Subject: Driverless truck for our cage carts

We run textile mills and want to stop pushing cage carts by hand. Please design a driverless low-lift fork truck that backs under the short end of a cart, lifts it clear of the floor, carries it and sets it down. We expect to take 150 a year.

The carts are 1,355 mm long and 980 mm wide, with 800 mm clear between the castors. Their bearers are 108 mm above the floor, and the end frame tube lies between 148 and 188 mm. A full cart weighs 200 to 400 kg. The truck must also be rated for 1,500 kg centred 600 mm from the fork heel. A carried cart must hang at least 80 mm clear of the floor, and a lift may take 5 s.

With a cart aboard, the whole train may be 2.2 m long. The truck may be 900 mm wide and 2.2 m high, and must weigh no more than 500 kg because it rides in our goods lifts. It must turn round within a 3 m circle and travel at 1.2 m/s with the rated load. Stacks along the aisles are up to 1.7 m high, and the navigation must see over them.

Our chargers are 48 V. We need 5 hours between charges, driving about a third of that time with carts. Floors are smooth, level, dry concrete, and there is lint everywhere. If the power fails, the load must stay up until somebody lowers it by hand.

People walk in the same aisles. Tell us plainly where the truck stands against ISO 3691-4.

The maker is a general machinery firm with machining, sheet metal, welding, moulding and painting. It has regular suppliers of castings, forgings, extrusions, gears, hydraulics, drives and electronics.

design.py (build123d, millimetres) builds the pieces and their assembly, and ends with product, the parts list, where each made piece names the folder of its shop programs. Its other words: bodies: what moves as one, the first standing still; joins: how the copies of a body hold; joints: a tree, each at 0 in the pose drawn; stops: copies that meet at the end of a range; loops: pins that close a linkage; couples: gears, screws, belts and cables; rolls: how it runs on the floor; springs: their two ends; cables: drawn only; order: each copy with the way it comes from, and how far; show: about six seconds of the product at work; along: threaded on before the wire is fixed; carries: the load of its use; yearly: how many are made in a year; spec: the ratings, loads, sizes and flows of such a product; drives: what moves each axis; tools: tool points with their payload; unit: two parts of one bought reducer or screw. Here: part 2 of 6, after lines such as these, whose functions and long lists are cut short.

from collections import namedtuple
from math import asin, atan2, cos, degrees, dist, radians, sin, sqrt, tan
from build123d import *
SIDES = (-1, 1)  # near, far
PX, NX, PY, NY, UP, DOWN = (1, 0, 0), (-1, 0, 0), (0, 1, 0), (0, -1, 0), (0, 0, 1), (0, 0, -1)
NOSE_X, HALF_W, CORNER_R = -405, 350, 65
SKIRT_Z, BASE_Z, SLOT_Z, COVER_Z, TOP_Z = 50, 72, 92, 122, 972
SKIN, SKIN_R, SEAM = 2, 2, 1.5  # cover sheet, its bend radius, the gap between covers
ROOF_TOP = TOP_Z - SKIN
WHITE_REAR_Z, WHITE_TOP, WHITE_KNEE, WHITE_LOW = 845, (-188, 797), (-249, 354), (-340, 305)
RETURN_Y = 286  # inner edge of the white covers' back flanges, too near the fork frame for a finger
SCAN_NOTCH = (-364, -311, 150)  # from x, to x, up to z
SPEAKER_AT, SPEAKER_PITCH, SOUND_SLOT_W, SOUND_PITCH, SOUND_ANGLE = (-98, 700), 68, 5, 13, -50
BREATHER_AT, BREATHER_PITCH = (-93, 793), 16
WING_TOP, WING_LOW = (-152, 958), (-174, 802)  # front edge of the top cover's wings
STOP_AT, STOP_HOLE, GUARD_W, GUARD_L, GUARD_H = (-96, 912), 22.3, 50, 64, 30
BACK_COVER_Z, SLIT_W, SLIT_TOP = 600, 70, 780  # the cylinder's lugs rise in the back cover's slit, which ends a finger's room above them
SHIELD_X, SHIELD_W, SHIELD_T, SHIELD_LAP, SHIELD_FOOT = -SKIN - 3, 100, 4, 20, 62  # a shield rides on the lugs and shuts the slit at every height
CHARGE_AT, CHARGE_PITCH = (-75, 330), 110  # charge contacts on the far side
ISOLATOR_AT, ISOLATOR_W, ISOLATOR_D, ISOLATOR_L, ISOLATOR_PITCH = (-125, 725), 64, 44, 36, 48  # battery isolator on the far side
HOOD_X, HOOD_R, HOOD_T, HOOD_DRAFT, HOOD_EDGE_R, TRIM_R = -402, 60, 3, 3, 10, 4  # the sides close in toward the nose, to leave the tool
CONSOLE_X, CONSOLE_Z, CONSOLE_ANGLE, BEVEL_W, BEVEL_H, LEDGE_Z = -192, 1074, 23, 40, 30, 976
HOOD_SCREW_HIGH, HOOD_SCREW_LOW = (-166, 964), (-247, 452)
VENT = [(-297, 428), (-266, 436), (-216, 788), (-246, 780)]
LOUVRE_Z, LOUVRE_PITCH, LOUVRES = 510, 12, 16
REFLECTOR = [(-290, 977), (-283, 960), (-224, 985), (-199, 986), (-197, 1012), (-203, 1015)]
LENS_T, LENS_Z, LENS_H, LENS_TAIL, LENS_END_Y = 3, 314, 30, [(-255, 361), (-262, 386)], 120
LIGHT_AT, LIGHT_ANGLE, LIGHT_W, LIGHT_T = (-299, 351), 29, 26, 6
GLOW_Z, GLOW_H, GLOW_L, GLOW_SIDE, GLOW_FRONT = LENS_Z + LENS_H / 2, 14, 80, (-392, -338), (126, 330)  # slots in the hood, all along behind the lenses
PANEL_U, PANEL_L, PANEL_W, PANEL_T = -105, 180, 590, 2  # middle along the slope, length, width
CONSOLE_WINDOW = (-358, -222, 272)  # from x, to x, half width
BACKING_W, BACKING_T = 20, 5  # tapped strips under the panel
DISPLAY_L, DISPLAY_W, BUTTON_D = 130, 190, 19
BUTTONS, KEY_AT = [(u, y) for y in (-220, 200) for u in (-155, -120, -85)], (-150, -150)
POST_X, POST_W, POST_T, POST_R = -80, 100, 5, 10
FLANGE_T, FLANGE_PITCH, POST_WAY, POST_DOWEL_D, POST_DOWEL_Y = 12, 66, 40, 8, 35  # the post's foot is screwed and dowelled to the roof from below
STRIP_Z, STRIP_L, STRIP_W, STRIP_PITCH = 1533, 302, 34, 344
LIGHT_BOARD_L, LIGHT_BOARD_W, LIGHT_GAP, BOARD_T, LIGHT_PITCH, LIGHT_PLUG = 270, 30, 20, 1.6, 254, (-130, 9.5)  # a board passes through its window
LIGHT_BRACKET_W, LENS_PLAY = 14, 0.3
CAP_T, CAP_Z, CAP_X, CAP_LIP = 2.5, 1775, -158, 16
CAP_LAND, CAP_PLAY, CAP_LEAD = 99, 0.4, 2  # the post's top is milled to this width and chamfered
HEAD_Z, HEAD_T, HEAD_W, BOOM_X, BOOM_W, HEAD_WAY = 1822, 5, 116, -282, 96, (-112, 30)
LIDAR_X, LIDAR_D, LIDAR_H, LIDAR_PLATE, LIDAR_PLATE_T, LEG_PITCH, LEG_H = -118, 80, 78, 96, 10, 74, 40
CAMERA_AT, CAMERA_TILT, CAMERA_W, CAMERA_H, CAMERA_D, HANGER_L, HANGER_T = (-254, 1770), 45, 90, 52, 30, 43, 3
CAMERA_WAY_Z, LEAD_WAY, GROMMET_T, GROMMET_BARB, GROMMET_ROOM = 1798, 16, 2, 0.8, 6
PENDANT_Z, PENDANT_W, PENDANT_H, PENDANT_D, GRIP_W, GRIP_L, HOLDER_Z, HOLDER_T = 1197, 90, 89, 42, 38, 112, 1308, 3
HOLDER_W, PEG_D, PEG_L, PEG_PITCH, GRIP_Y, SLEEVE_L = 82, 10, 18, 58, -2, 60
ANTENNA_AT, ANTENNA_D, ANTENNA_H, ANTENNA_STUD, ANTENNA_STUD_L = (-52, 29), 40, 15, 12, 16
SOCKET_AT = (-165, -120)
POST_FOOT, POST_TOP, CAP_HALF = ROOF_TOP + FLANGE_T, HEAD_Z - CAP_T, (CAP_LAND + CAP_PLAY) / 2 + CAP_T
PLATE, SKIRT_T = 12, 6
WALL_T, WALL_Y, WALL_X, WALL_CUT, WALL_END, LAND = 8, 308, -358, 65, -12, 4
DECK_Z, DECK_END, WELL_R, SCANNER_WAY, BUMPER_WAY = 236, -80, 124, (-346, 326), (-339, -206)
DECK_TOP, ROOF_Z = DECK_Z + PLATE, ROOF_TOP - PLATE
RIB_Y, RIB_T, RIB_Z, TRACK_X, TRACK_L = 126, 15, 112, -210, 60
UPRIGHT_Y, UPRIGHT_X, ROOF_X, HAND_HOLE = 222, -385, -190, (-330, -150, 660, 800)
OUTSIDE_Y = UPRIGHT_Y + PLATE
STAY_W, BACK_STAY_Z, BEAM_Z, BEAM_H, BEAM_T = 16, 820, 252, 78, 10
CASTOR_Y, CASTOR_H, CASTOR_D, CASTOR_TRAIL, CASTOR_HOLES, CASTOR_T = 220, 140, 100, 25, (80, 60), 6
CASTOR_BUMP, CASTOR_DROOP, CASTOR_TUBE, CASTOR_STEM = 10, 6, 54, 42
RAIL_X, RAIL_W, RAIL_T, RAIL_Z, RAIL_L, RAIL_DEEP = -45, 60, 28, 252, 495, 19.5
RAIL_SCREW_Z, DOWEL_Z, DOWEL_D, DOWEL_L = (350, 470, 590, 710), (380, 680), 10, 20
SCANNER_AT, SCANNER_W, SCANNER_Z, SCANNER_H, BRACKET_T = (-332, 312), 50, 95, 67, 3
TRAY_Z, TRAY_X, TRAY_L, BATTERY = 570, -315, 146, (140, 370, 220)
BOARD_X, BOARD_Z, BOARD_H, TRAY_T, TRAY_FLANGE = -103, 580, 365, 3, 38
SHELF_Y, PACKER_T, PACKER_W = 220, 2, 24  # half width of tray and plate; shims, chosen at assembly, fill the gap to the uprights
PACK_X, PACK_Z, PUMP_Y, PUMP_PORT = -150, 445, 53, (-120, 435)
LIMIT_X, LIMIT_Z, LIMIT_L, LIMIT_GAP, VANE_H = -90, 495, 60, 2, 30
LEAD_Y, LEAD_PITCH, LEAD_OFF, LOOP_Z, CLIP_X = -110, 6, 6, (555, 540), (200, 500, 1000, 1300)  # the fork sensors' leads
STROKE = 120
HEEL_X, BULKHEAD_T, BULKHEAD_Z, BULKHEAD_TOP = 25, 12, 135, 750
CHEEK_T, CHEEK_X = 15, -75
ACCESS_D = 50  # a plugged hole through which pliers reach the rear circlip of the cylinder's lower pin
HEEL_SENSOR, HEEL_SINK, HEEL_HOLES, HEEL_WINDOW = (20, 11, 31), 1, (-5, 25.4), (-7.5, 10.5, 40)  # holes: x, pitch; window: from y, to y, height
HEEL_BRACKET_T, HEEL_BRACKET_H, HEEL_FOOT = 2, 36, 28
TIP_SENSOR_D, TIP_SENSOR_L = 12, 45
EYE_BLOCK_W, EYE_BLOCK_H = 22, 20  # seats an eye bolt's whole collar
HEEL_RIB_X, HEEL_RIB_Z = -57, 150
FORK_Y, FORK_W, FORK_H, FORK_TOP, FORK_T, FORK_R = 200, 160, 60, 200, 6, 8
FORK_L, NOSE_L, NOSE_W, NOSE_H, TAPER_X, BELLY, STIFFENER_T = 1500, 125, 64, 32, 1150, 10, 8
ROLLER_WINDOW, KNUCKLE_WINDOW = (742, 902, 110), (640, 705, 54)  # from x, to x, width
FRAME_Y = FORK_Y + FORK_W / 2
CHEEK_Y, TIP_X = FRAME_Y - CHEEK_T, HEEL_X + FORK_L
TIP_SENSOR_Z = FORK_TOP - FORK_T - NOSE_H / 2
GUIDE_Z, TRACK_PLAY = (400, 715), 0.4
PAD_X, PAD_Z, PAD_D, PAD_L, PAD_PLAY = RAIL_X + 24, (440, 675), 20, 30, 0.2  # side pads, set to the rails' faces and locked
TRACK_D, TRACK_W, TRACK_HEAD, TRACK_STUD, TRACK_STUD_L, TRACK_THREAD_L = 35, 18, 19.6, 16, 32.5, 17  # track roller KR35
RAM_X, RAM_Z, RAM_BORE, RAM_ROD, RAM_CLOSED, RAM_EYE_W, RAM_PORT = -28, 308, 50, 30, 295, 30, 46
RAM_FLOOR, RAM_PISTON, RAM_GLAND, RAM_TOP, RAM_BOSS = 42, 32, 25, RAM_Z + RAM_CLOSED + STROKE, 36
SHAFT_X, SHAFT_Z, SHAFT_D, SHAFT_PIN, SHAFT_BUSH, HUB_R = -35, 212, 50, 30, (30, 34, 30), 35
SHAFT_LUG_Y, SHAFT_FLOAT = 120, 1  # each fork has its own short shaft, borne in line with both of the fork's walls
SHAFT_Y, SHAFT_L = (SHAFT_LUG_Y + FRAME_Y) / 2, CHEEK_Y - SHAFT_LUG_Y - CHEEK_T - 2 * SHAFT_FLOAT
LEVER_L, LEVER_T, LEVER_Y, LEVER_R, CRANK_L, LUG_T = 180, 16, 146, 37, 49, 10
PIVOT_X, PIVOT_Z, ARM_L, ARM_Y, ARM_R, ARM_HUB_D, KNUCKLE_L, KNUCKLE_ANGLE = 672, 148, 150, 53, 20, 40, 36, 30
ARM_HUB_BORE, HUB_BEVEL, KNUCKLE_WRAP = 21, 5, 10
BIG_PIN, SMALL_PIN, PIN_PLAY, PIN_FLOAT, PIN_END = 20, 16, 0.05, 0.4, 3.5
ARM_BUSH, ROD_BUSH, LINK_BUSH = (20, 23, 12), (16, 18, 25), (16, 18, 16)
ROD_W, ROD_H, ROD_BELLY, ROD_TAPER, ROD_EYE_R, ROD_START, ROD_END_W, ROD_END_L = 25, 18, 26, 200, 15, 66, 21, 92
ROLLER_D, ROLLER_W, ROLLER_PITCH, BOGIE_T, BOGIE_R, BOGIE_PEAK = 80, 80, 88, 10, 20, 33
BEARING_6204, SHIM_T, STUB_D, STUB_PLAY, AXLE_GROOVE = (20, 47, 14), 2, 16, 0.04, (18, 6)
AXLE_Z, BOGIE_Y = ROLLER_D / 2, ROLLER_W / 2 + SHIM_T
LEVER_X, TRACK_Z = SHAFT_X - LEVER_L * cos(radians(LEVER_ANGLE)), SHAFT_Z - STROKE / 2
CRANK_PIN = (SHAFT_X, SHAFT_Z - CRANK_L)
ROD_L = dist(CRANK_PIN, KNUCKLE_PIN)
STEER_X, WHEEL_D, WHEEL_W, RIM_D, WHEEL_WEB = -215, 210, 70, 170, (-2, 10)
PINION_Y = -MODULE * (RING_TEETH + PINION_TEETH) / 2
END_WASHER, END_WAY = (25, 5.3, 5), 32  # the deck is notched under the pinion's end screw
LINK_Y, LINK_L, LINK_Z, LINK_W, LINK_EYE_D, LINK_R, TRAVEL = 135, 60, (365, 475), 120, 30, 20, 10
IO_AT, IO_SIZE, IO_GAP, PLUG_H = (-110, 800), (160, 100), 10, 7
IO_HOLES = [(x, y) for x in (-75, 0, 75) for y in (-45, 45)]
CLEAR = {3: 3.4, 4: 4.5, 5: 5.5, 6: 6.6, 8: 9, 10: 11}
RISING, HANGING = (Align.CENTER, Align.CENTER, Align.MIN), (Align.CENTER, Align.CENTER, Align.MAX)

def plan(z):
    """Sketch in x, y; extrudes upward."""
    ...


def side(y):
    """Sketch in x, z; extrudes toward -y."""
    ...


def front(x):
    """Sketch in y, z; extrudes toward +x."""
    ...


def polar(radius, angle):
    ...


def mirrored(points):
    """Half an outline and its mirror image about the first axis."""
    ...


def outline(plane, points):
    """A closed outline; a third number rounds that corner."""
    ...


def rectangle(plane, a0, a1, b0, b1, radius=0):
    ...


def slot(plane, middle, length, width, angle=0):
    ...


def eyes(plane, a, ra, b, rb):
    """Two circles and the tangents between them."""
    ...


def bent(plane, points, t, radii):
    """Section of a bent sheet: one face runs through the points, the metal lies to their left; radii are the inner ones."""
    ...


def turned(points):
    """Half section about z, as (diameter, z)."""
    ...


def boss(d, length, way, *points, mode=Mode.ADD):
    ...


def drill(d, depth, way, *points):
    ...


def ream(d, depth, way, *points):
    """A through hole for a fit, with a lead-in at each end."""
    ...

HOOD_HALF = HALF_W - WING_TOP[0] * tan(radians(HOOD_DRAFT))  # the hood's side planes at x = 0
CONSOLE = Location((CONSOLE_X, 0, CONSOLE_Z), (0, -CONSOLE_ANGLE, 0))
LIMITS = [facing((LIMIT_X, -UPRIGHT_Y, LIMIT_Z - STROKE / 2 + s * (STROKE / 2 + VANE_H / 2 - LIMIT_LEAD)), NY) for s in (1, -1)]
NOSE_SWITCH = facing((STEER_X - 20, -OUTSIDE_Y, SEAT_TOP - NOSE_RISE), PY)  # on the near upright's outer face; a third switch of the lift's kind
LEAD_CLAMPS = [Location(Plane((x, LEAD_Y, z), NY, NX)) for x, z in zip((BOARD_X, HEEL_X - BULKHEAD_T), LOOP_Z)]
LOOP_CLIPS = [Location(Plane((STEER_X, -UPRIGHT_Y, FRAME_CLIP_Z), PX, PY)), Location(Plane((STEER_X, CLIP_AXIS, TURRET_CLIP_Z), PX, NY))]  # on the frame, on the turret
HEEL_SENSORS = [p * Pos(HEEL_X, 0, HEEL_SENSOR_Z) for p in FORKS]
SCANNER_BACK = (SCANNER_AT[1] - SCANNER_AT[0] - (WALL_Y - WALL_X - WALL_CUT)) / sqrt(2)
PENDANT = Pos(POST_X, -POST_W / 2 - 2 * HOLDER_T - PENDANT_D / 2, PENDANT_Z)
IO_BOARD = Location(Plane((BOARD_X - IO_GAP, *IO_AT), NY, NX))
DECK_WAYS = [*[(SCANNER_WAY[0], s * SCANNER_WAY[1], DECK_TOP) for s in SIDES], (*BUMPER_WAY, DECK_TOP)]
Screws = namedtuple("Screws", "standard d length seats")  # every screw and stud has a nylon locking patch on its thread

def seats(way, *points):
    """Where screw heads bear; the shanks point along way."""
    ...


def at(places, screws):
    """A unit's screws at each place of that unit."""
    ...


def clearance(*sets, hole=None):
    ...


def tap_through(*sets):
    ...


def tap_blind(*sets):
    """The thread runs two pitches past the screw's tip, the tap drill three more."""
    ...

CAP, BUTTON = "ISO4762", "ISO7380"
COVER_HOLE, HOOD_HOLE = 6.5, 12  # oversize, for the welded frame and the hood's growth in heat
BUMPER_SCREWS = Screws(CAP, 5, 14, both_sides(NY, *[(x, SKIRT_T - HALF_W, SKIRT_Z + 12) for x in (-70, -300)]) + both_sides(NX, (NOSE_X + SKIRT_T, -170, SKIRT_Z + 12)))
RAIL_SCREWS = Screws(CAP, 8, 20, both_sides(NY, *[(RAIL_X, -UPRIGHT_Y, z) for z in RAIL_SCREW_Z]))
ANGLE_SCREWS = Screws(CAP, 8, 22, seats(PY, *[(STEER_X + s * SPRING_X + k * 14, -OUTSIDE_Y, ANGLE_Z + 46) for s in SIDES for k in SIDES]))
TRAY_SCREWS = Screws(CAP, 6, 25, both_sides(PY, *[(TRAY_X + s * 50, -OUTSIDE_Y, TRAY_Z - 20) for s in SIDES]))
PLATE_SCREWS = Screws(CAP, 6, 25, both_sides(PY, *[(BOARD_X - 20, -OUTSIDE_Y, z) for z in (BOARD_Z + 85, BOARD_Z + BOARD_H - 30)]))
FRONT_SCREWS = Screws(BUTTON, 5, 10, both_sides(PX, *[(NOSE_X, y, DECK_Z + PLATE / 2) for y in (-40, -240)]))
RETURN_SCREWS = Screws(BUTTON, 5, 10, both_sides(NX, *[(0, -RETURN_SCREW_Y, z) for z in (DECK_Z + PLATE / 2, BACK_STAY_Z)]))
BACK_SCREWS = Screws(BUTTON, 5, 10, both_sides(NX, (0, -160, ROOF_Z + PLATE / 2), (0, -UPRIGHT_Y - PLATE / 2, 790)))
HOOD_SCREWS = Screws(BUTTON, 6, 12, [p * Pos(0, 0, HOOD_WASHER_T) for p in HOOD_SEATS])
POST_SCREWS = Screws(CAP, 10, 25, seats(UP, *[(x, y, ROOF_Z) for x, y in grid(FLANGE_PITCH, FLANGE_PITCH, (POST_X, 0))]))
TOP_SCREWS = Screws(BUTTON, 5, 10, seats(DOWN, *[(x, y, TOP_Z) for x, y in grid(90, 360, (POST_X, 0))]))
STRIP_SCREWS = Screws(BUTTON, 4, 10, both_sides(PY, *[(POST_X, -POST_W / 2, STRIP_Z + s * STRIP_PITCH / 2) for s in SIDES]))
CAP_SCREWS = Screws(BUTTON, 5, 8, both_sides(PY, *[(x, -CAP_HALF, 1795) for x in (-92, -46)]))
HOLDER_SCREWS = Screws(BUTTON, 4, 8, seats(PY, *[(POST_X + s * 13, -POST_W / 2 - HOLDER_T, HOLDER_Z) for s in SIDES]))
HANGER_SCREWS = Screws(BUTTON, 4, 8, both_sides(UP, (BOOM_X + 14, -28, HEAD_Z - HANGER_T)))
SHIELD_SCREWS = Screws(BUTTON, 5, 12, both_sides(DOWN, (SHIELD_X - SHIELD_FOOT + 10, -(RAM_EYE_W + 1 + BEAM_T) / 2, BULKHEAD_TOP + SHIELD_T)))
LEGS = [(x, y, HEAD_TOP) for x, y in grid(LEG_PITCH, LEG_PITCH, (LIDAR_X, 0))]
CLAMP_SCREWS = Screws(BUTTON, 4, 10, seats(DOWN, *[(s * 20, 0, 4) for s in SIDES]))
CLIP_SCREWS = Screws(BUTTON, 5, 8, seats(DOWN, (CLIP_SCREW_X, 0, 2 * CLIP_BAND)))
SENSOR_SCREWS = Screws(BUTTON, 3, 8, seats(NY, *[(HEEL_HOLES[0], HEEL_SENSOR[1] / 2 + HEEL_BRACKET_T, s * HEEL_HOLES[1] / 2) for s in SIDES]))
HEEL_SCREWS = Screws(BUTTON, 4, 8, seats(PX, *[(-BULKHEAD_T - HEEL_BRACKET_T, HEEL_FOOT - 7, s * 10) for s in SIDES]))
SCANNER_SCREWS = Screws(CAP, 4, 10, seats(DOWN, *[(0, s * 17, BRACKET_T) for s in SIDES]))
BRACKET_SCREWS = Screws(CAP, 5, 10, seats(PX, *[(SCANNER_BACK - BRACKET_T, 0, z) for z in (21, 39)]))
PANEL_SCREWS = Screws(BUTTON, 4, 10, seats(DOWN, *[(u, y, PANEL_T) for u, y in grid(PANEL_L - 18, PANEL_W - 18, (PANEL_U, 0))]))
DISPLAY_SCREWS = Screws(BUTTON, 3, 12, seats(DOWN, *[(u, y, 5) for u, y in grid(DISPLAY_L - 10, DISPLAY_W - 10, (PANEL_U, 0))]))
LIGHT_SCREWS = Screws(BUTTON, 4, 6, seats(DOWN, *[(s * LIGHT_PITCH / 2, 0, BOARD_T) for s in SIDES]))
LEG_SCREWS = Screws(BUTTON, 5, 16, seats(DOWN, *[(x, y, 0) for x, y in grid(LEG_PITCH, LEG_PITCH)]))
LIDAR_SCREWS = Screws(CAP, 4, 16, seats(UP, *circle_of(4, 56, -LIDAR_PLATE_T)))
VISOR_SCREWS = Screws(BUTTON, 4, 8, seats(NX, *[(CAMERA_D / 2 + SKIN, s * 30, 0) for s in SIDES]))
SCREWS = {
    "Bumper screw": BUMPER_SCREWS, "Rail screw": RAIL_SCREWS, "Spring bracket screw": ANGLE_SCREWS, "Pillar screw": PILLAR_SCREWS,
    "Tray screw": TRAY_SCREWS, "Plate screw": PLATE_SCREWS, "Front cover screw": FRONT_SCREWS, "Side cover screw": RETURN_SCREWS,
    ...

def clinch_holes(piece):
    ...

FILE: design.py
# ---------------------------------------------------------------- covers


def hood_plan(back, inset=0):
    """The near side's plan line of the hood: from x = back to the nose."""
    half = lambda x: HOOD_HALF + x * tan(radians(HOOD_DRAFT)) - inset
    return [(back, -half(back)), (HOOD_X + inset, -half(HOOD_X + inset))]


def console_edge(inset=0):
    """Half the console's section, square to its slope: y, height above the slope."""
    rise = BEVEL_H * cos(radians(CONSOLE_ANGLE)) / BEVEL_W
    corner = HALF_W - BEVEL_W - inset * (sqrt(1 + rise**2) - 1) / rise
    return [(corner, -inset), (corner + 2 * BEVEL_W, -inset - 2 * BEVEL_W * rise)]


def hood_form(inset, back, bottom):
    """The hood's outer or inner surface as a solid."""
    rear, nose = hood_plan(back, inset)
    section = [*console_edge(inset), (HALF_W + 2 * BEVEL_W, -1000)]
    with BuildPart() as form:
        extrude(outline(plan(bottom), mirrored([rear, (*nose, HOOD_R - inset)])), CONSOLE_Z)
        extrude(CONSOLE * outline(Plane.YZ, [*section, *[(-y, z) for y, z in reversed(section)]]), 1000, both=True, mode=Mode.INTERSECT)
        top = [face for face in form.faces() if face.normal_at().Z > 0.5]
        fillet({edge for face in top for edge in face.edges() if edge.center().X < back - 1}, HOOD_EDGE_R - inset)
    return form.part


def hood_trim():
    """The hood's back and lower edge, from the side."""
    return [
        (CONSOLE_X, CONSOLE_Z + 20), (CONSOLE_X, LEDGE_Z, TRIM_R), (WING_TOP[0] - SEAM, LEDGE_Z), (WING_TOP[0] - SEAM, WING_TOP[1]),
        (WING_LOW[0] - SEAM, WING_LOW[1]), (WHITE_TOP[0] - SEAM, WHITE_TOP[1] + SEAM, TRIM_R), (WHITE_KNEE[0] - SEAM, WHITE_KNEE[1] + 1),
        (WHITE_LOW[0], WHITE_LOW[1] + SEAM), (NOSE_X, WHITE_LOW[1] + SEAM), (NOSE_X, CONSOLE_Z + 20),
    ]


def hood_windows(plane):
    x0, x1 = GLOW_SIDE
    return [outline(plane, [(*p, TRIM_R) for p in VENT]), slot(plane, LIGHT_AT, GLOW_L, GLOW_H, LIGHT_ANGLE), slot(plane, ((x0 + x1) / 2, GLOW_Z), x1 - x0, GLOW_H)]


def nose_windows():
    y0, y1 = GLOW_FRONT
    return [slot(front(HOOD_X), (s * (y0 + y1) / 2, GLOW_Z), y1 - y0, GLOW_H) for s in SIDES]


def console_window():
    x0, x1, half = CONSOLE_WINDOW
    return rectangle(plan(ROOF_Z), x0, x1, -half, half, 10)


def make_hood():
    with BuildPart() as hood:
        add(hood_form(0, WING_TOP[0] + 5, WHITE_LOW[1] - 5))
        add(hood_form(HOOD_T, WING_TOP[0] + 10, WHITE_LOW[1] - 10), mode=Mode.SUBTRACT)
        extrude(outline(side(0), hood_trim()), HALF_W + 5, both=True, mode=Mode.INTERSECT)
        for window in hood_windows(side(0)):
            extrude(window, HALF_W + 5, both=True, mode=Mode.SUBTRACT)
        for window in nose_windows():
            extrude(window, HOOD_R, mode=Mode.SUBTRACT)
        extrude(console_window(), 150, mode=Mode.SUBTRACT)
        clearance(HOOD_SCREWS, hole=HOOD_HOLE)
        clearance(SCREWS["Panel screw"])
    return hood.part


def white_cover(near):
    """A side cover as it lies on the near side."""
    with BuildPart() as cover:
        line = [(NOSE_X, -SEAM / 2), (NOSE_X, -HALF_W), (0, -HALF_W), (0, -RETURN_Y)]
        extrude(bent(plan(COVER_Z), line, SKIN, [CORNER_R - SKIN, SKIN_R]), WHITE_REAR_Z - COVER_Z)
        x0, x1, notch = SCAN_NOTCH
        edge = [(1, COVER_Z), (1, WHITE_REAR_Z), (-SKIN - SKIN_R, WHITE_REAR_Z), WHITE_TOP, WHITE_KNEE, WHITE_LOW, (NOSE_X - 1, WHITE_LOW[1]), (NOSE_X - 1, COVER_Z)]
        extrude(outline(side(0), edge), HALF_W + 1, mode=Mode.INTERSECT)
        corner, reach = (NOSE_X + CORNER_R, CORNER_R - HALF_W), CORNER_R + 10
        start = polar(reach, -90 - degrees(asin((corner[0] - x0) / CORNER_R)))
        extrude(outline(plan(COVER_Z), [corner, (corner[0] + start[0], corner[1] + start[1]), (x1, corner[1] - reach), (x1, corner[1])]), notch - COVER_Z, mode=Mode.SUBTRACT)
        wall = side(2 * SKIN - HALF_W)
        for k in (-1, 0, 1):
            x, z = BREATHER_AT[0] + k * BREATHER_PITCH, BREATHER_AT[1] + k * BREATHER_PITCH / 4
            extrude(outline(wall, [(x - 8, z - 7), (x + 4, z - 4), (x + 8, z + 7), (x - 4, z + 4)]), 3 * SKIN, mode=Mode.SUBTRACT)
        if near:
            grille = wall.location * Location((*SPEAKER_AT, 0), (0, 0, SOUND_ANGLE))
            for along, row, length in ((0, -2, 24), (0, -1, 52), (-22, 0, 20), (22, 0, 20), (0, 1, 52), (0, 2, 24)):
                extrude(slot(grille, (along, row * SOUND_PITCH), length, SOUND_SLOT_W), 3 * SKIN, mode=Mode.SUBTRACT)
            clearance(SCREWS["Speaker screw"])
        clearance(FRONT_SCREWS, RETURN_SCREWS, hole=COVER_HOLE)
    return cover.part


def make_near_cover():
    return white_cover(True)


def make_far_cover():
    with BuildPart() as cover:
        add(mirror(white_cover(False), Plane.XZ, mode=Mode.PRIVATE))
        drill(40, 3 * SKIN, NY, (CHARGE_AT[0], HALF_W + 1, CHARGE_AT[1]))
        drill(ISOLATOR_D + 1, 3 * SKIN, NY, (ISOLATOR_AT[0], HALF_W + 1, ISOLATOR_AT[1]))
        clearance(SCREWS["Contact screw"], SCREWS["Isolator screw"])
    return cover.part


def make_top_cover():
    neck, wall_x = HALF_W - 3 * SKIN, CONSOLE_X - 1 - SKIN
    with BuildPart() as cover:
        line = [(HALF_W, WING_LOW[1]), (HALF_W, TOP_Z), (-HALF_W, TOP_Z), (-HALF_W, WING_LOW[1])]
        extrude(bent(front(WING_LOW[0]), line, SKIN, SKIN_R), -WING_LOW[0])
        wings = [(0, TOP_Z + 1), (WING_TOP[0], TOP_Z + 1), WING_TOP, WING_LOW, (0, WHITE_REAR_Z + 2)]
        extrude(outline(side(0), wings), HALF_W + 1, both=True, mode=Mode.INTERSECT)
        line = [(wall_x, CONSOLE_Z), (wall_x, TOP_Z - SKIN), (WING_TOP[0], TOP_Z - SKIN)]  # the console's back wall
        extrude(bent(side(0), line, SKIN, SKIN_R), neck, both=True)
        top = CONSOLE_Z - HOOD_T - 3
        shoulder = [(neck + 1, top - BEVEL_H + 2), (HALF_W - BEVEL_W - 4, top)]
        extrude(outline(front(wall_x), [*shoulder, *[(-y, z) for y, z in reversed(shoulder)], (-neck - 1, CONSOLE_Z + 1), (neck + 1, CONSOLE_Z + 1)]), SKIN, mode=Mode.SUBTRACT)
        drill(STOP_HOLE, 2 * HALF_W, PY, (STOP_AT[0], -HALF_W, STOP_AT[1]))
        half = POST_W / 2 + SEAM  # the notch is open to the back, so that the cover slides off without the post
        extrude(rectangle(plan(ROOF_TOP), POST_X - half, half, -half, half, POST_R + SEAM), SKIN, mode=Mode.SUBTRACT)
        drill(21, SKIN, DOWN, (*SOCKET_AT, TOP_Z))
        clearance(TOP_SCREWS, hole=COVER_HOLE)
    return cover.part


def make_back_cover():
    slit, top, root = SLIT_W / 2, ROOF_TOP - 0.5, TOP_Z - 7
    edge = [
        (slit, SLIT_TOP, 8), (slit, BACK_COVER_Z, 4), (CHEEK_Y - 6, BACK_COVER_Z, 4), (CHEEK_Y - 6, 802, 4), (RETURN_Y - SEAM, 802),
        (RETURN_Y - SEAM, WHITE_REAR_Z + SEAM), (HALF_W - SKIN - 0.5, WHITE_REAR_Z + SEAM), (HALF_W - SKIN - 0.5, top, 3),
        (POST_W / 2 + 3, top), (POST_W / 2 + 3, root),
    ]
    with BuildPart() as cover:
        extrude(outline(front(-SKIN), [*edge, *[(-p[0], *p[1:]) for p in reversed(edge)]]), SKIN)
        extrude(bent(side(0), [(0, root), (0, TOP_Z), (POST_X + POST_W / 2 + SEAM, TOP_Z)], SKIN, SKIN_R), POST_W / 2, both=True)  # closes the top cover's notch
        for k in range(-12, 13):  # air outlets
            extrude(slot(front(-SKIN), (k * 14, 895), 70, 5, 90), SKIN, mode=Mode.SUBTRACT)
        clearance(BACK_SCREWS, hole=COVER_HOLE)
    return cover.part


def make_slit_shield():
    line = [(SHIELD_X - SHIELD_FOOT, BULKHEAD_TOP), (SHIELD_X, BULKHEAD_TOP), (SHIELD_X, SLIT_TOP + SHIELD_LAP + STROKE)]
    with BuildPart() as shield:  # its oversize holes let it be set close behind the cover
        extrude(bent(side(0), line, SHIELD_T, SHIELD_T), SHIELD_W / 2, both=True)
        clearance(SHIELD_SCREWS, hole=COVER_HOLE)
    return shield.part


def make_grille():
    (x0, z0), (x1, z1), (x2, z2), (x3, z3) = VENT
    with BuildPart() as grille:
        extrude(outline(plan(0), [(x0 - 7, z0 - 8, 3), (x1 + 5, z1 - 5, 3), (x2 + 7, z2 + 8, 3), (x3 - 5, z3 + 5, 3)]), SKIN)
        for k in range(LOUVRES):
            z = LOUVRE_Z + k * LOUVRE_PITCH
            x = (x0 + x1) / 2 + (z - (z0 + z1) / 2) * (x3 - x0) / (z3 - z0)
            extrude(slot(plan(0), (x, z), 24, 5, 14), SKIN, mode=Mode.SUBTRACT)
    return grille.part


def make_reflector():
    with BuildPart() as reflector:
        extrude(outline(plan(0), [(*p, 2) for p in REFLECTOR]), SKIN)
    return reflector.part


def make_near_lens():
    rear, nose = hood_plan(LENS_TAIL[0][0] + 5)
    with BuildPart() as lens:
        extrude(bent(plan(LENS_Z), [rear, nose, (HOOD_X, -LENS_END_Y)], LENS_T, HOOD_R), 100)
        edge = [*LENS_TAIL, (WHITE_LOW[0], LENS_Z + LENS_H), (NOSE_X - 1, LENS_Z + LENS_H), (NOSE_X - 1, LENS_Z), (WHITE_LOW[0], LENS_Z)]
        extrude(outline(side(0), edge), HALF_W + 5, mode=Mode.INTERSECT)
    return lens.part


def make_far_lens():
    with BuildPart() as lens:
        add(mirror(make_near_lens(), Plane.XZ, mode=Mode.PRIVATE))
    return lens.part


def make_console_panel():
    with BuildPart() as panel:
        extrude(rectangle(plan(0), PANEL_U - PANEL_L / 2, PANEL_U + PANEL_L / 2, -PANEL_W / 2, PANEL_W / 2, 10), PANEL_T)
        u, y = DISPLAY_L / 2 - 10, DISPLAY_W / 2 - 10
        extrude(rectangle(plan(0), PANEL_U - u, PANEL_U + u, -y, y, 2), PANEL_T, mode=Mode.SUBTRACT)
        drill(BUTTON_D + 0.3, PANEL_T, UP, *[(*p, 0) for p in (*BUTTONS, KEY_AT)])
        clearance(PANEL_SCREWS, at([Pos(0, 0, PANEL_T)], DISPLAY_SCREWS))
    return panel.part


def make_panel_backing():
    y = PANEL_SCREWS.seats[0].position.Y
    with BuildPart() as strip:  # glued under the hood, so that the panel comes off from outside
        extrude(rectangle(plan(-HOOD_T), PANEL_U - PANEL_L / 2, PANEL_U + PANEL_L / 2, y - BACKING_W / 2, y + BACKING_W / 2, 3), -BACKING_T)
        tap_through(PANEL_SCREWS)
    return strip.part


# ---------------------------------------------------------------- post and head


def make_post_flange():
    with BuildPart() as flange:  # as wide as the post, to which it is butt-welded and ground flush
        extrude(rectangle(plan(ROOF_TOP), POST_X - POST_W / 2, POST_X + POST_W / 2, -POST_W / 2, POST_W / 2, POST_R), FLANGE_T)
        drill(POST_WAY + GROMMET_ROOM, FLANGE_T, UP, (POST_X, 0, ROOF_TOP))
        ream(POST_DOWEL_D, FLANGE_T, UP, *[(POST_X, s * POST_DOWEL_Y, ROOF_TOP) for s in SIDES])
        tap_through(POST_SCREWS)
    return flange.part


def make_post():
    with BuildPart() as post:
        with BuildSketch(plan(POST_FOOT)):
            with Locations((POST_X, 0)):
                RectangleRounded(POST_W, POST_W, POST_R)
                RectangleRounded(POST_W - 2 * POST_T, POST_W - 2 * POST_T, POST_R - POST_T, mode=Mode.SUBTRACT)
        extrude(amount=POST_TOP - POST_FOOT)
        land = [(POST_W, CAP_Z - 1), (CAP_LAND / 2, CAP_Z - 1), (CAP_LAND / 2, POST_TOP - CAP_LEAD), (CAP_LAND / 2 - CAP_LEAD, POST_TOP), (POST_W, POST_TOP)]
        for s in SIDES:
            extrude(outline(front(POST_X), [(s * y, z) for y, z in land]), POST_W, both=True, mode=Mode.SUBTRACT)
        extrude(slot(side(0), (POST_X, STRIP_Z), STRIP_L, STRIP_W, 90), POST_W, both=True, mode=Mode.SUBTRACT)
        drill(LEAD_WAY, POST_T, PX, (POST_X - POST_W / 2, 0, CAMERA_WAY_Z))
        clearance(STRIP_SCREWS)
        tap_through(CAP_SCREWS, HOLDER_SCREWS)
    return post.part


def make_post_lens():
    with BuildPart() as lens:  # flush in its window, on the feet of the light's brackets
        extrude(slot(plan(0), (0, 0), STRIP_L - 2 * LENS_PLAY, STRIP_W - 2 * LENS_PLAY), POST_T)
    return lens.part


def make_light_bracket():
    web, seat = LIGHT_BOARD_L / 2 + BRACKET_T + 1, -LIGHT_GAP - BOARD_T
    with BuildPart() as bracket:  # it goes in through the window
        extrude(bent(side(0), [(STRIP_PITCH / 2 + 8, 0), (web, 0), (web, seat), (LIGHT_PITCH / 2 - 8, seat)], BRACKET_T, BRACKET_T), LIGHT_BRACKET_W / 2, both=True)
        drill(4, BRACKET_T, DOWN, (STRIP_PITCH / 2, 0, 0), (LIGHT_PITCH / 2, 0, seat))  # M4
    return bracket.part


def make_light_board():
    with BuildPart() as board:
        extrude(rectangle(plan(0), -LIGHT_BOARD_L / 2, LIGHT_BOARD_L / 2, -LIGHT_BOARD_W / 2, LIGHT_BOARD_W / 2), BOARD_T)
        drill(4.3, BOARD_T, DOWN, *[seat.position for seat in LIGHT_SCREWS.seats])
    return board.part


def make_head_cap():
    half, back = CAP_HALF, POST_X + POST_W / 2
    with BuildPart() as cap:  # it rests on the post's end
        extrude(bent(front(CAP_X), [(half, CAP_Z), (half, HEAD_Z), (-half, HEAD_Z), (-half, CAP_Z)], CAP_T, CAP_T), back - CAP_X)
        extrude(outline(side(0), [(CAP_X, HEAD_Z - CAP_LIP), (CAP_X, CAP_Z), (back - POST_W, CAP_Z)]), half, both=True, mode=Mode.SUBTRACT)
        drill(HEAD_WAY[1] + GROMMET_ROOM, CAP_T, DOWN, (HEAD_WAY[0], 0, HEAD_Z))
        drill(ANTENNA_STUD + 1, CAP_T, DOWN, (*ANTENNA_AT, HEAD_Z))
        clearance(CAP_SCREWS)
    return cap.part


def make_head_plate():
    back = POST_X + POST_W / 2
    with BuildPart() as plate:
        extrude(outline(plan(HEAD_Z), mirrored([(back, HEAD_W / 2, 5), (CAP_X - 8, HEAD_W / 2, 5), (CAP_X - 20, BOOM_W / 2, 5), (BOOM_X, BOOM_W / 2, 5)])), HEAD_T)
        drill(HEAD_WAY[1], HEAD_T, UP, (HEAD_WAY[0], 0, HEAD_Z))
        drill(ANTENNA_STUD + 0.5, HEAD_T, UP, (*ANTENNA_AT, HEAD_Z))
        drill(5, HEAD_T, DOWN, *LEGS)
        tap_through(HANGER_SCREWS, SCREWS["Lamp screw"])
    return plate.part


def make_lidar_plate():
    with BuildPart() as plate:
        extrude(rectangle(plan(-LIDAR_PLATE_T), -LIDAR_PLATE / 2, LIDAR_PLATE / 2, -LIDAR_PLATE / 2, LIDAR_PLATE / 2, 8), LIDAR_PLATE_T)
        clearance(LEG_SCREWS, LIDAR_SCREWS)
    return plate.part


def make_camera_hanger():
    half, low = CAMERA_W / 2 + HANGER_T, CAMERA_AT[1] - 10
    with BuildPart() as hanger:
        extrude(bent(front(BOOM_X), [(half, low), (half, HEAD_Z), (-half, HEAD_Z), (-half, low)], HANGER_T, HANGER_T), HANGER_L)
        extrude(outline(side(0), [(BOOM_X, HEAD_Z), (BOOM_X, low, 12), (BOOM_X + HANGER_L, low, 12), (BOOM_X + HANGER_L, HEAD_Z)]), half, both=True, mode=Mode.INTERSECT)
        clearance(HANGER_SCREWS, SCREWS["Tilt screw"])
    return hanger.part


def make_camera_visor():
    back, half = CAMERA_D / 2 + SKIN, CAMERA_H / 2 + 2 * SKIN
    with BuildPart() as visor:
        extrude(bent(side(0), [(-38, -half), (back, -half), (back, half), (-46, half)], SKIN, SKIN_R), CAMERA_W / 2 - 2, both=True)
        drill(14, SKIN, NX, (back, 0, 0))
        clearance(VISOR_SCREWS)
    return visor.part


def make_pendant_holder():
    wall, half, top = -POST_W / 2, HOLDER_W / 2, HOLDER_Z + 10
    middle, floor = PENDANT.position.Y, PENDANT_Z - HOLDER_T
    with BuildPart() as holder:  # the pendant's two pegs drop through its shelf
        extrude(bent(front(POST_X - half), [(middle - 14, floor), (wall, floor), (wall, top)], HOLDER_T, HOLDER_T), HOLDER_W)
        extrude(rectangle(plan(floor), POST_X - GRIP_W / 2 - 1, POST_X + GRIP_W / 2 + 1, middle - PENDANT_D, middle + 14, 2), HOLDER_T, mode=Mode.SUBTRACT)
        drill(PEG_D + 1, HOLDER_T, UP, *[(POST_X + s * PEG_PITCH / 2, middle + GRIP_Y, floor) for s in SIDES])
        for s in SIDES:
            extrude(outline(side(wall), [(POST_X + s * half, top - 30), (POST_X + s * half, top), (POST_X + s * 20, top)]), HOLDER_T, mode=Mode.SUBTRACT)
        clearance(HOLDER_SCREWS)
    return holder.part


# ---------------------------------------------------------------- drive frame; of a pair, the near one is drawn


def well_line(inset, end):
    """The far half of the wheel well's plan, inset from the wall's outer face."""
    cut = WALL_CUT - inset * (2 - sqrt(2))
    return [(end, WALL_Y - inset), (WALL_X + inset + cut, WALL_Y - inset), (WALL_X + inset, WALL_Y - inset - cut)]


def make_base_plate():
    with BuildPart() as plate:
        rim, well = mirrored([(0, HALF_W), (NOSE_X, HALF_W, CORNER_R)]), mirrored(well_line(WALL_T + LAND, 0))
        extrude(outline(plan(BASE_Z), rim + [(*p, 10 * bool(p[0])) for p in well[::-1]]), SLOT_Z - BASE_Z)
    return plate.part


def make_skirt():
    with BuildPart() as skirt:
        extrude(bent(plan(SKIRT_Z), mirrored([(0, HALF_W), (NOSE_X, HALF_W)]), SKIRT_T, CORNER_R - SKIRT_T), BASE_Z - SKIRT_Z)
        drill(8, SKIRT_T, PX, (NOSE_X, 0, SKIRT_Z + 12))  # bumper lead
        clearance(BUMPER_SCREWS)
    return skirt.part


def make_well_wall():
    with BuildPart() as wall:
        extrude(bent(plan(SLOT_Z), mirrored(well_line(0, WALL_END)), WALL_T, 10), DECK_Z - SLOT_Z)
        tap_through(SCREWS["Bracket screw"])
    return wall.part


def make_deck():
    edge, cheek = HALF_W - SKIN - 2, WALL_Y - WALL_T - LAND
    with BuildPart() as deck:
        half = [(DECK_END, cheek, 10), (-SKIN, cheek), (-SKIN, edge), (NOSE_X + SKIN, edge, CORNER_R - SKIN)]
        extrude(outline(plan(DECK_Z), mirrored(half)), PLATE)
        extrude(slot(plan(DECK_Z), (STEER_X + WELL_R, 0), 4 * WELL_R, 2 * WELL_R), PLATE, mode=Mode.SUBTRACT)
        extrude(slot(plan(DECK_Z), (STEER_X, PINION_Y + END_WAY / 2), 2 * END_WAY, END_WAY, 90), PLATE, mode=Mode.SUBTRACT)
        drill(LEAD_WAY, PLATE, DOWN, *DECK_WAYS)
        tap_blind(FRONT_SCREWS, RETURN_SCREWS)
    return deck.part


def make_rib():
    wall = WALL_X + WALL_T
    with BuildPart() as rib:
        extrude(outline(side(-RIB_Y), [(wall, RIB_Z), (TRACK_X + 60, RIB_Z, 25), (TRACK_X + 100, DECK_Z), (wall, DECK_Z)]), RIB_T)
        extrude(slot(side(-RIB_Y), (TRACK_X, TRACK_Z), TRACK_L, TRACK_D + TRACK_PLAY), RIB_T, mode=Mode.SUBTRACT)
    return rib.part

def make_castor_shelf():
    wall, rib, lever, x0, x1 = WALL_T - WALL_Y, -RIB_Y - RIB_T, -LEVER_Y - TRACK_STUD_L - 2, STEER_X - 65, STEER_X + 65
    with BuildPart() as shelf:
        extrude(outline(plan(CASTOR_H), [(x0, wall), (x1, wall), (x1, lever, 8), (x0 + 30, lever, 6), (x0 + 30, rib), (x0, rib)]), PLATE)
        extrude(slot(plan(CASTOR_H), (STEER_X, CASTOR_TUBE - CASTOR_Y), 3 * CASTOR_TUBE + 2, CASTOR_TUBE + 2, 90), PLATE, mode=Mode.SUBTRACT)  # for the castor's spring tube and the lever's nut
        tap_through(SCREWS["Castor screw"])
    return shelf.part


def make_upright():
    far = lambda screws: at([Pos(0, -UPRIGHT_Y - OUTSIDE_Y, 0)], screws)  # one plate serves both sides
    wall = side(-UPRIGHT_Y)
    with BuildPart() as upright:
        extrude(outline(wall, [(UPRIGHT_X, DECK_TOP), (-SKIN, DECK_TOP), (-SKIN, ROOF_Z), (ROOF_X + 8, ROOF_Z), (UPRIGHT_X, ROOF_Z - 110, 20)]), PLATE)
        extrude(rectangle(wall, *HAND_HOLE, 25), PLATE, mode=Mode.SUBTRACT)
        drill(28, PLATE, NY, (PUMP_PORT[0], -UPRIGHT_Y, PUMP_PORT[1]))
        drill(12, PLATE, NY, *[p.position for p in LIMITS], (NOSE_SWITCH * Pos(0, 0, PLATE)).position)  # M12 x 1
        ream(DOWEL_D, PLATE, NY, *[(RAIL_X, -UPRIGHT_Y, z) for z in DOWEL_Z])
        clearance(RAIL_SCREWS, ANGLE_SCREWS, TRAY_SCREWS, PLATE_SCREWS)
        tap_through(far(SCREWS["Pack screw"]), SCREWS["Resistor screw"], at(LOOP_CLIPS[:1], CLIP_SCREWS))
        tap_blind(BACK_SCREWS)
    return upright.part


def make_roof():
    x, half = HOOD_SCREW_HIGH[0], OUTSIDE_Y + 8
    hood = lambda at_x: (at_x, hood_plan(at_x, HOOD_T)[0][1])
    with BuildPart() as roof:
        extrude(outline(plan(ROOF_Z), mirrored([(-SKIN, -half, 5), (x + 12, -half, 10), hood(x + 12), hood(x - 12), (x - 12, -half, 5), (ROOF_X, -half, 5)])), PLATE)
        drill(POST_WAY, PLATE, UP, (POST_X, 0, ROOF_Z))
        extrude(rectangle(plan(ROOF_Z), -SKIN - SKIN_R - 1, 10, -POST_W / 2 - 3, POST_W / 2 + 3, 2), PLATE, mode=Mode.SUBTRACT)  # clears the back cover's bend
        drill(20, PLATE, UP, (*SOCKET_AT, ROOF_Z))  # M20 x 1.5
        ream(POST_DOWEL_D, PLATE, UP, *[(POST_X, s * POST_DOWEL_Y, ROOF_Z) for s in SIDES])
        clearance(POST_SCREWS)
        tap_through(TOP_SCREWS)
        tap_blind(BACK_SCREWS, HOOD_SCREWS)
    return roof.part


def make_hood_stay():
    x, z = HOOD_SCREW_LOW
    hood = lambda at_x: (at_x, hood_plan(at_x, HOOD_T)[0][1])
    with BuildPart() as stay:
        extrude(outline(plan(z - PLATE / 2), [(x - STAY_W, -OUTSIDE_Y), hood(x - STAY_W / 2), hood(x + STAY_W / 2), (x + STAY_W, -OUTSIDE_Y)]), PLATE)
        tap_blind(HOOD_SCREWS)
    return stay.part


def make_back_stay():
    with BuildPart() as stay:
        extrude(outline(plan(BACK_STAY_Z - PLATE / 2), [(-42, -OUTSIDE_Y), (-28, 12 - HALF_W, 4), (-SKIN, 12 - HALF_W, 4), (-SKIN, -OUTSIDE_Y)]), PLATE)
        tap_blind(RETURN_SCREWS)
    return stay.part


def make_cross_beam():
    with BuildPart() as beam:
        extrude(rectangle(front(0), -UPRIGHT_Y, UPRIGHT_Y, BEAM_Z, BEAM_Z + BEAM_H), BEAM_T)
        ream(BIG_PIN, BEAM_T, PX, (0, 0, RAM_Z))
    return beam.part


def make_frame_lug():
    y, low, high = LINK_Y + LINK_L, *LINK_Z
    with BuildPart() as lug:
        extrude(outline(front(0), [(UPRIGHT_Y, low - 30), (y - LINK_R, low - LINK_R, 15), (y - LINK_R, high + LINK_R, 15), (UPRIGHT_Y, high + 30)]), PLATE)
        ream(SMALL_PIN, PLATE, PX, *[(0, y, z) for z in LINK_Z])
    return lug.part


def make_guide_rail():
    with BuildPart() as rail:
        extrude(rectangle(plan(0), -RAIL_W / 2, RAIL_W / 2, 0, RAIL_T), RAIL_L)
        half = (TRACK_D + TRACK_PLAY) / 2
        extrude(rectangle(plan(0), -half, half, RAIL_T - RAIL_DEEP, RAIL_T), RAIL_L, mode=Mode.SUBTRACT)
        drill(8, RAIL_T, PY, *[(0, 0, z - RAIL_Z) for z in RAIL_SCREW_Z])  # M8
        ream(DOWEL_D, RAIL_T - RAIL_DEEP, PY, *[(0, 0, z - RAIL_Z) for z in DOWEL_Z])
    return rail.part


def make_battery_tray():
    top, low = TRAY_Z + TRAY_T, TRAY_Z + TRAY_T - TRAY_FLANGE
    with BuildPart() as tray:
        extrude(bent(front(TRAY_X - TRAY_L / 2), [(SHELF_Y, low), (SHELF_Y, top), (-SHELF_Y, top), (-SHELF_Y, low)], TRAY_T, TRAY_T), TRAY_L)
        clinch_holes("Battery tray")
    return tray.part


def make_electronics_plate():
    back, lip = BOARD_X + TRAY_T, BOARD_X + TRAY_T - TRAY_FLANGE
    with BuildPart() as plate:
        extrude(bent(plan(BOARD_Z), mirrored([(lip, -SHELF_Y), (back, -SHELF_Y)]), TRAY_T, TRAY_T), BOARD_H)
        drill(3, TRAY_T, PX, *[(IO_BOARD * Pos(x, y, -IO_GAP)).position for x, y in IO_HOLES])  # M3
        extrude(outline(front(BOARD_X), [(LEAD_Y - 30, BOARD_Z), (LEAD_Y - 30, LOOP_Z[0] - 12, 5), (LEAD_Y + 30, LOOP_Z[0] - 12, 5), (LEAD_Y + 30, BOARD_Z)]), TRAY_T)  # tab for a lead clamp
        clinch_holes("Electronics plate")
    return plate.part


def make_mount_shim():
    half = PACKER_W / 2
    with BuildPart() as shim:  # slotted, to slide in astride its screw
        extrude(rectangle(plan(0), -half, half, -half, half, 2), PACKER_T)
        extrude(slot(plan(0), (half, 0), PACKER_W + CLEAR[6], CLEAR[6]), PACKER_T, mode=Mode.SUBTRACT)
    return shim.part


def make_io_board():
    length, width = IO_SIZE
    with BuildPart() as board:
        extrude(rectangle(plan(0), -length / 2, length / 2, -width / 2, width / 2), BOARD_T)
        drill(3.2, BOARD_T, UP, *[(x, y, 0) for x, y in IO_HOLES])
    return board.part


def make_scanner_bracket():
    with BuildPart() as bracket:
        extrude(bent(side(0), [(-14, 0), (SCANNER_BACK, 0), (SCANNER_BACK, 48)], BRACKET_T, BRACKET_T), SCANNER_W / 2, both=True)
        clearance(SCANNER_SCREWS, BRACKET_SCREWS)
    return bracket.part


# ---------------------------------------------------------------- fork frame


def make_bulkhead():
    inner = front(HEEL_X - BULKHEAD_T)
    with BuildPart() as plate:
        extrude(rectangle(inner, -CHEEK_Y, CHEEK_Y, BULKHEAD_Z, BULKHEAD_TOP), BULKHEAD_T)
        for s in SIDES:  # ways for the push rods and the sensor leads, and seats for the eye blocks
            extrude(rectangle(inner, s * FORK_Y - 50, s * FORK_Y + 50, BULKHEAD_Z - 10, FORK_TOP - FORK_T, 6), BULKHEAD_T, mode=Mode.SUBTRACT)
            extrude(rectangle(inner, s * (FRAME_Y - EYE_BLOCK_W), s * FRAME_Y, BULKHEAD_TOP - EYE_BLOCK_H, BULKHEAD_TOP), BULKHEAD_T, mode=Mode.SUBTRACT)
        y0, y1, height = HEEL_WINDOW
        for _, y, z in [p.position for p in HEEL_SENSORS]:
            extrude(rectangle(inner, y + y0, y + y1, z - height / 2, z + height / 2, 2), BULKHEAD_T, mode=Mode.SUBTRACT)
        drill(ACCESS_D, BULKHEAD_T, NX, (HEEL_X, 0, RAM_Z))
        tap_blind(at(LEAD_CLAMPS[1:], CLAMP_SCREWS), SCREWS["Heel bracket screw"])
    return plate.part


def make_heel_bracket():
    foot, leg = -BULKHEAD_T - HEEL_BRACKET_T, HEEL_SENSOR[1] / 2
    with BuildPart() as bracket:  # it holds a heel sensor in its window, just below the load face
        extrude(bent(plan(0), [(foot, HEEL_FOOT), (foot, leg), (-HEEL_SINK, leg)], HEEL_BRACKET_T, HEEL_BRACKET_T), HEEL_BRACKET_H / 2, both=True)
        clearance(SENSOR_SCREWS, HEEL_SCREWS)
    return bracket.part


def make_cheek():
    vane, upper, lower = LIMIT_X - 12, LIMIT_Z + VANE_H / 2, LIMIT_Z - VANE_H / 2  # for the lift switches
    edge = [
        (HEEL_X, BULKHEAD_Z), (HEEL_X, BULKHEAD_TOP), (CHEEK_X, BULKHEAD_TOP, 15), (CHEEK_X, upper, 4), (vane, upper, 4),
        (vane, lower, 4), (CHEEK_X, lower, 4), (CHEEK_X, BULKHEAD_Z, 20),
    ]
    with BuildPart() as cheek:
        extrude(outline(side(-CHEEK_Y), edge), CHEEK_T)
        extrude(rectangle(side(-CHEEK_Y), HEEL_X - EYE_BLOCK_W, HEEL_X, BULKHEAD_TOP - EYE_BLOCK_H, BULKHEAD_TOP), CHEEK_T, mode=Mode.SUBTRACT)
        ream(SHAFT_PIN, CHEEK_T, NY, (SHAFT_X, -CHEEK_Y, SHAFT_Z))
        ream(TRACK_STUD, CHEEK_T, NY, *[(RAIL_X, -CHEEK_Y, z) for z in GUIDE_Z])
        drill(SMALL_PIN + 2, CHEEK_T, NY, (CRANK_PIN[0], -CHEEK_Y, CRANK_PIN[1]))  # the crank pin's way in
        drill(PAD_D, CHEEK_T, NY, *[(PAD_X, -CHEEK_Y, z) for z in PAD_Z])  # M20 x 1.5
    return cheek.part


def make_eye_block():
    with BuildPart() as block:  # the eyes lift the fork frame alone; the whole truck is slung through the uprights' hand holes
        Box(EYE_BLOCK_W, EYE_BLOCK_W, EYE_BLOCK_H, align=HANGING)
        drill(8, EYE_BLOCK_H, DOWN, (0, 0, 0))  # M8
    return block.part


def make_shaft_lug():
    back, top = HEEL_X - BULKHEAD_T, SHAFT_Z + HUB_R
    with BuildPart() as lug:  # it takes half a rod's thrust straight into the fork's inner wall
        extrude(outline(side(0), [(back, BULKHEAD_Z), (back, top), (SHAFT_X - HUB_R, top, 30), (SHAFT_X - HUB_R, BULKHEAD_Z, 12)]), CHEEK_T)
        ream(SHAFT_PIN, CHEEK_T, NY, (SHAFT_X, 0, SHAFT_Z))
    return lug.part


def make_heel_rib():
    with BuildPart() as rib:  # with the bulkhead it makes a T beam from fork to fork
        extrude(rectangle(plan(HEEL_RIB_Z), HEEL_RIB_X, HEEL_X - BULKHEAD_T, -SHAFT_LUG_Y, SHAFT_LUG_Y), PLATE)
    return rib.part


def make_cylinder_lug():
    back, nose = HEEL_X - BULKHEAD_T, SHIELD_X - SHIELD_FOOT - 6
    with BuildPart() as lug:  # the shield's screw goes into its nose, clear of the metal that the pin bears on
        extrude(outline(side(0), [(back, BULKHEAD_TOP), (nose, BULKHEAD_TOP, 4), (RAM_X - 27, RAM_TOP - 24, 20), (back, RAM_TOP - 80)]), BEAM_T)
        ream(BIG_PIN, BEAM_T, NY, (RAM_X, 0, RAM_TOP))
        tap_blind(at([Pos(0, (RAM_EYE_W + 1) / 2, 0)], SHIELD_SCREWS))
    return lug.part


def fork_underside(end):
    """The lower edge of a fork's wall, from the heel past the belly at the arm's pivot."""
    low = FORK_TOP - FORK_H
    return [(HEEL_X, low), (PIVOT_X - 70, low), (PIVOT_X - 35, low - BELLY), (PIVOT_X + 35, low - BELLY), (PIVOT_X + 70, low), (end, low)]


def nose_line():
    return mirrored([(TIP_X - NOSE_L, FORK_T + FORK_R + 2 - FORK_W / 2), (TIP_X, -NOSE_W / 2)])


def make_fork():
    half, low, neck = FORK_W / 2, FORK_TOP - FORK_H - BELLY, TIP_X - NOSE_L
    with BuildPart() as fork:
        extrude(bent(front(HEEL_X), [(half, low), (half, FORK_TOP), (-half, FORK_TOP), (-half, low)], FORK_T, FORK_R), neck - HEEL_X)
        edge = [*fork_underside(TAPER_X), (neck, FORK_TOP - FORK_T - NOSE_H - 4), (neck, FORK_TOP), (HEEL_X, FORK_TOP)]
        extrude(outline(side(0), edge), half, both=True, mode=Mode.INTERSECT)
        extrude(outline(plan(FORK_TOP - FORK_T), [(x, y, (FORK_R + FORK_T) * (x == TIP_X)) for x, y in nose_line()]), FORK_T)
        for x0, x1, width in (ROLLER_WINDOW, KNUCKLE_WINDOW):
            extrude(rectangle(plan(FORK_TOP - FORK_T), x0, x1, -width / 2, width / 2, 12), FORK_T, mode=Mode.SUBTRACT)
        ream(BIG_PIN, FORK_W, PY, (PIVOT_X, -half, PIVOT_Z))
    return fork.part


def make_fork_nose():
    with BuildPart() as nose:
        extrude(bent(plan(FORK_TOP - FORK_T - NOSE_H), nose_line(), FORK_T, FORK_R), NOSE_H)
        drill(TIP_SENSOR_D, FORK_T, NX, (TIP_X, 0, TIP_SENSOR_Z))  # M12 x 1
    return nose.part


def make_fork_stiffener():
    top = FORK_TOP - FORK_T - FORK_R - 2
    with BuildPart() as bar:
        extrude(outline(side(0), [*fork_underside(TAPER_X), (TAPER_X, top), (HEEL_X, top)]), STIFFENER_T)
        drill(BIG_PIN, STIFFENER_T, NY, (PIVOT_X, 0, PIVOT_Z))
    return bar.part


# ---------------------------------------------------------------- lift linkage and load rollers but for the bogies


def tube(outer, bore, length, edge=0.5):
    """Half section of a tube about its middle, with its edges broken."""
    end = [(bore, length / 2 - edge), (bore + 2 * edge, length / 2), (outer - 2 * edge, length / 2), (outer, length / 2 - edge)]
    return turned(mirrored(end))


def make_cross_shaft():
    with BuildPart() as shaft:  # reamed through for both bushes once the lever and cranks are welded on
        revolve(tube(SHAFT_D, SHAFT_BUSH[1], SHAFT_L), Axis.Z)
    return shaft.part


def make_lever():
    tip = (LEVER_X - SHAFT_X, TRACK_Z - SHAFT_Z)
    with BuildPart() as lever:
        extrude(eyes(side(0), (0, 0), LEVER_R, tip, 22), LEVER_T)
        drill(SHAFT_D + 0.4, LEVER_T, NY, (0, 0, 0))
        drill(TRACK_STUD, LEVER_T, NY, (tip[0], 0, tip[1]))  # the stud's own chamfer leads it in
    return lever.part


def make_crank():
    tip = (CRANK_PIN[0] - SHAFT_X, CRANK_PIN[1] - SHAFT_Z)
    with BuildPart() as crank:
        extrude(eyes(side(0), (0, 0), HUB_R, tip, 19), LUG_T)
        drill(SHAFT_D + 0.4, LUG_T, NY, (0, 0, 0))
        ream(SMALL_PIN, LUG_T, NY, (tip[0], 0, tip[1]))
    return crank.part


def make_push_rod():
    neck = sqrt(ROD_EYE_R**2 - (ROD_H / 2) ** 2)
    with BuildPart() as rod:
        extrude(outline(side(ROD_W / 2), mirrored([(ROD_START, ROD_BELLY / 2), (ROD_L - ROD_TAPER, ROD_BELLY / 2), (ROD_L - neck, ROD_H / 2)])), ROD_W)
        boss(2 * ROD_EYE_R, ROD_W, NY, (ROD_L, ROD_W / 2, 0))
        ream(ROD_BUSH[1], ROD_W, NY, (ROD_L, ROD_W / 2, 0))
        tap_blind(Screws(CAP, 16, ROD_END_L - ROD_START + 4, seats(PX, (ROD_START, 0, 0))))  # the rod end screws in or out to level the fork
    return rod.part


def make_arm_hub():
    end = [(ARM_HUB_BORE, ARM_Y - 0.5), (ARM_HUB_BORE + 1, ARM_Y), (ARM_HUB_D - 2 * HUB_BEVEL, ARM_Y), (ARM_HUB_D, ARM_Y - HUB_BEVEL)]
    with BuildPart() as hub:  # the weld to each cheek fills its bevel
        revolve(turned(mirrored(end)), Axis.Z)
    return hub.part


def make_arm_cheek():
    with BuildPart() as cheek:
        extrude(slot(side(0), (ARM_L / 2, 0), ARM_L + 2 * ARM_R, 2 * ARM_R), PLATE)
        ream(ARM_BUSH[1], PLATE, NY, (0, 0, 0), (ARM_L, 0, 0))
    return cheek.part


def make_knuckle():
    with BuildPart() as knuckle:
        extrude(eyes(side(0), (0, 0), ARM_HUB_D / 2 + 5, (0, KNUCKLE_L), ROD_EYE_R), LUG_T)
        extrude(rectangle(side(0), -30, 30, -30, -KNUCKLE_WRAP), LUG_T, mode=Mode.SUBTRACT)  # clears the floor
        drill(ARM_HUB_D + 0.4, LUG_T, NY, (0, 0, 0))
        ream(SMALL_PIN, LUG_T, NY, (0, 0, KNUCKLE_L))
    return knuckle.part


def make_bogie_plate():
    half = ROLLER_PITCH / 2
    with BuildPart() as plate:
        extrude(slot(side(-BOGIE_Y), (0, 0), ROLLER_PITCH + 2 * BOGIE_R, 2 * BOGIE_R), BOGIE_T)
        extrude(outline(side(-BOGIE_Y), [(-half, BOGIE_R), (half, BOGIE_R), (0, BOGIE_PEAK, 30)]), BOGIE_T)
        ream(BIG_PIN, BOGIE_T, NY, *[(s * half, -BOGIE_Y, 0) for s in SIDES])
        drill(STUB_D, BOGIE_T, NY, (0, -BOGIE_Y, 0))
        for s in SIDES:
            drill(5, BOGIE_R, (-s, 0, 0), (s * (half + BOGIE_R), -BOGIE_Y - BOGIE_T / 2, 0))  # M5
    return plate.part
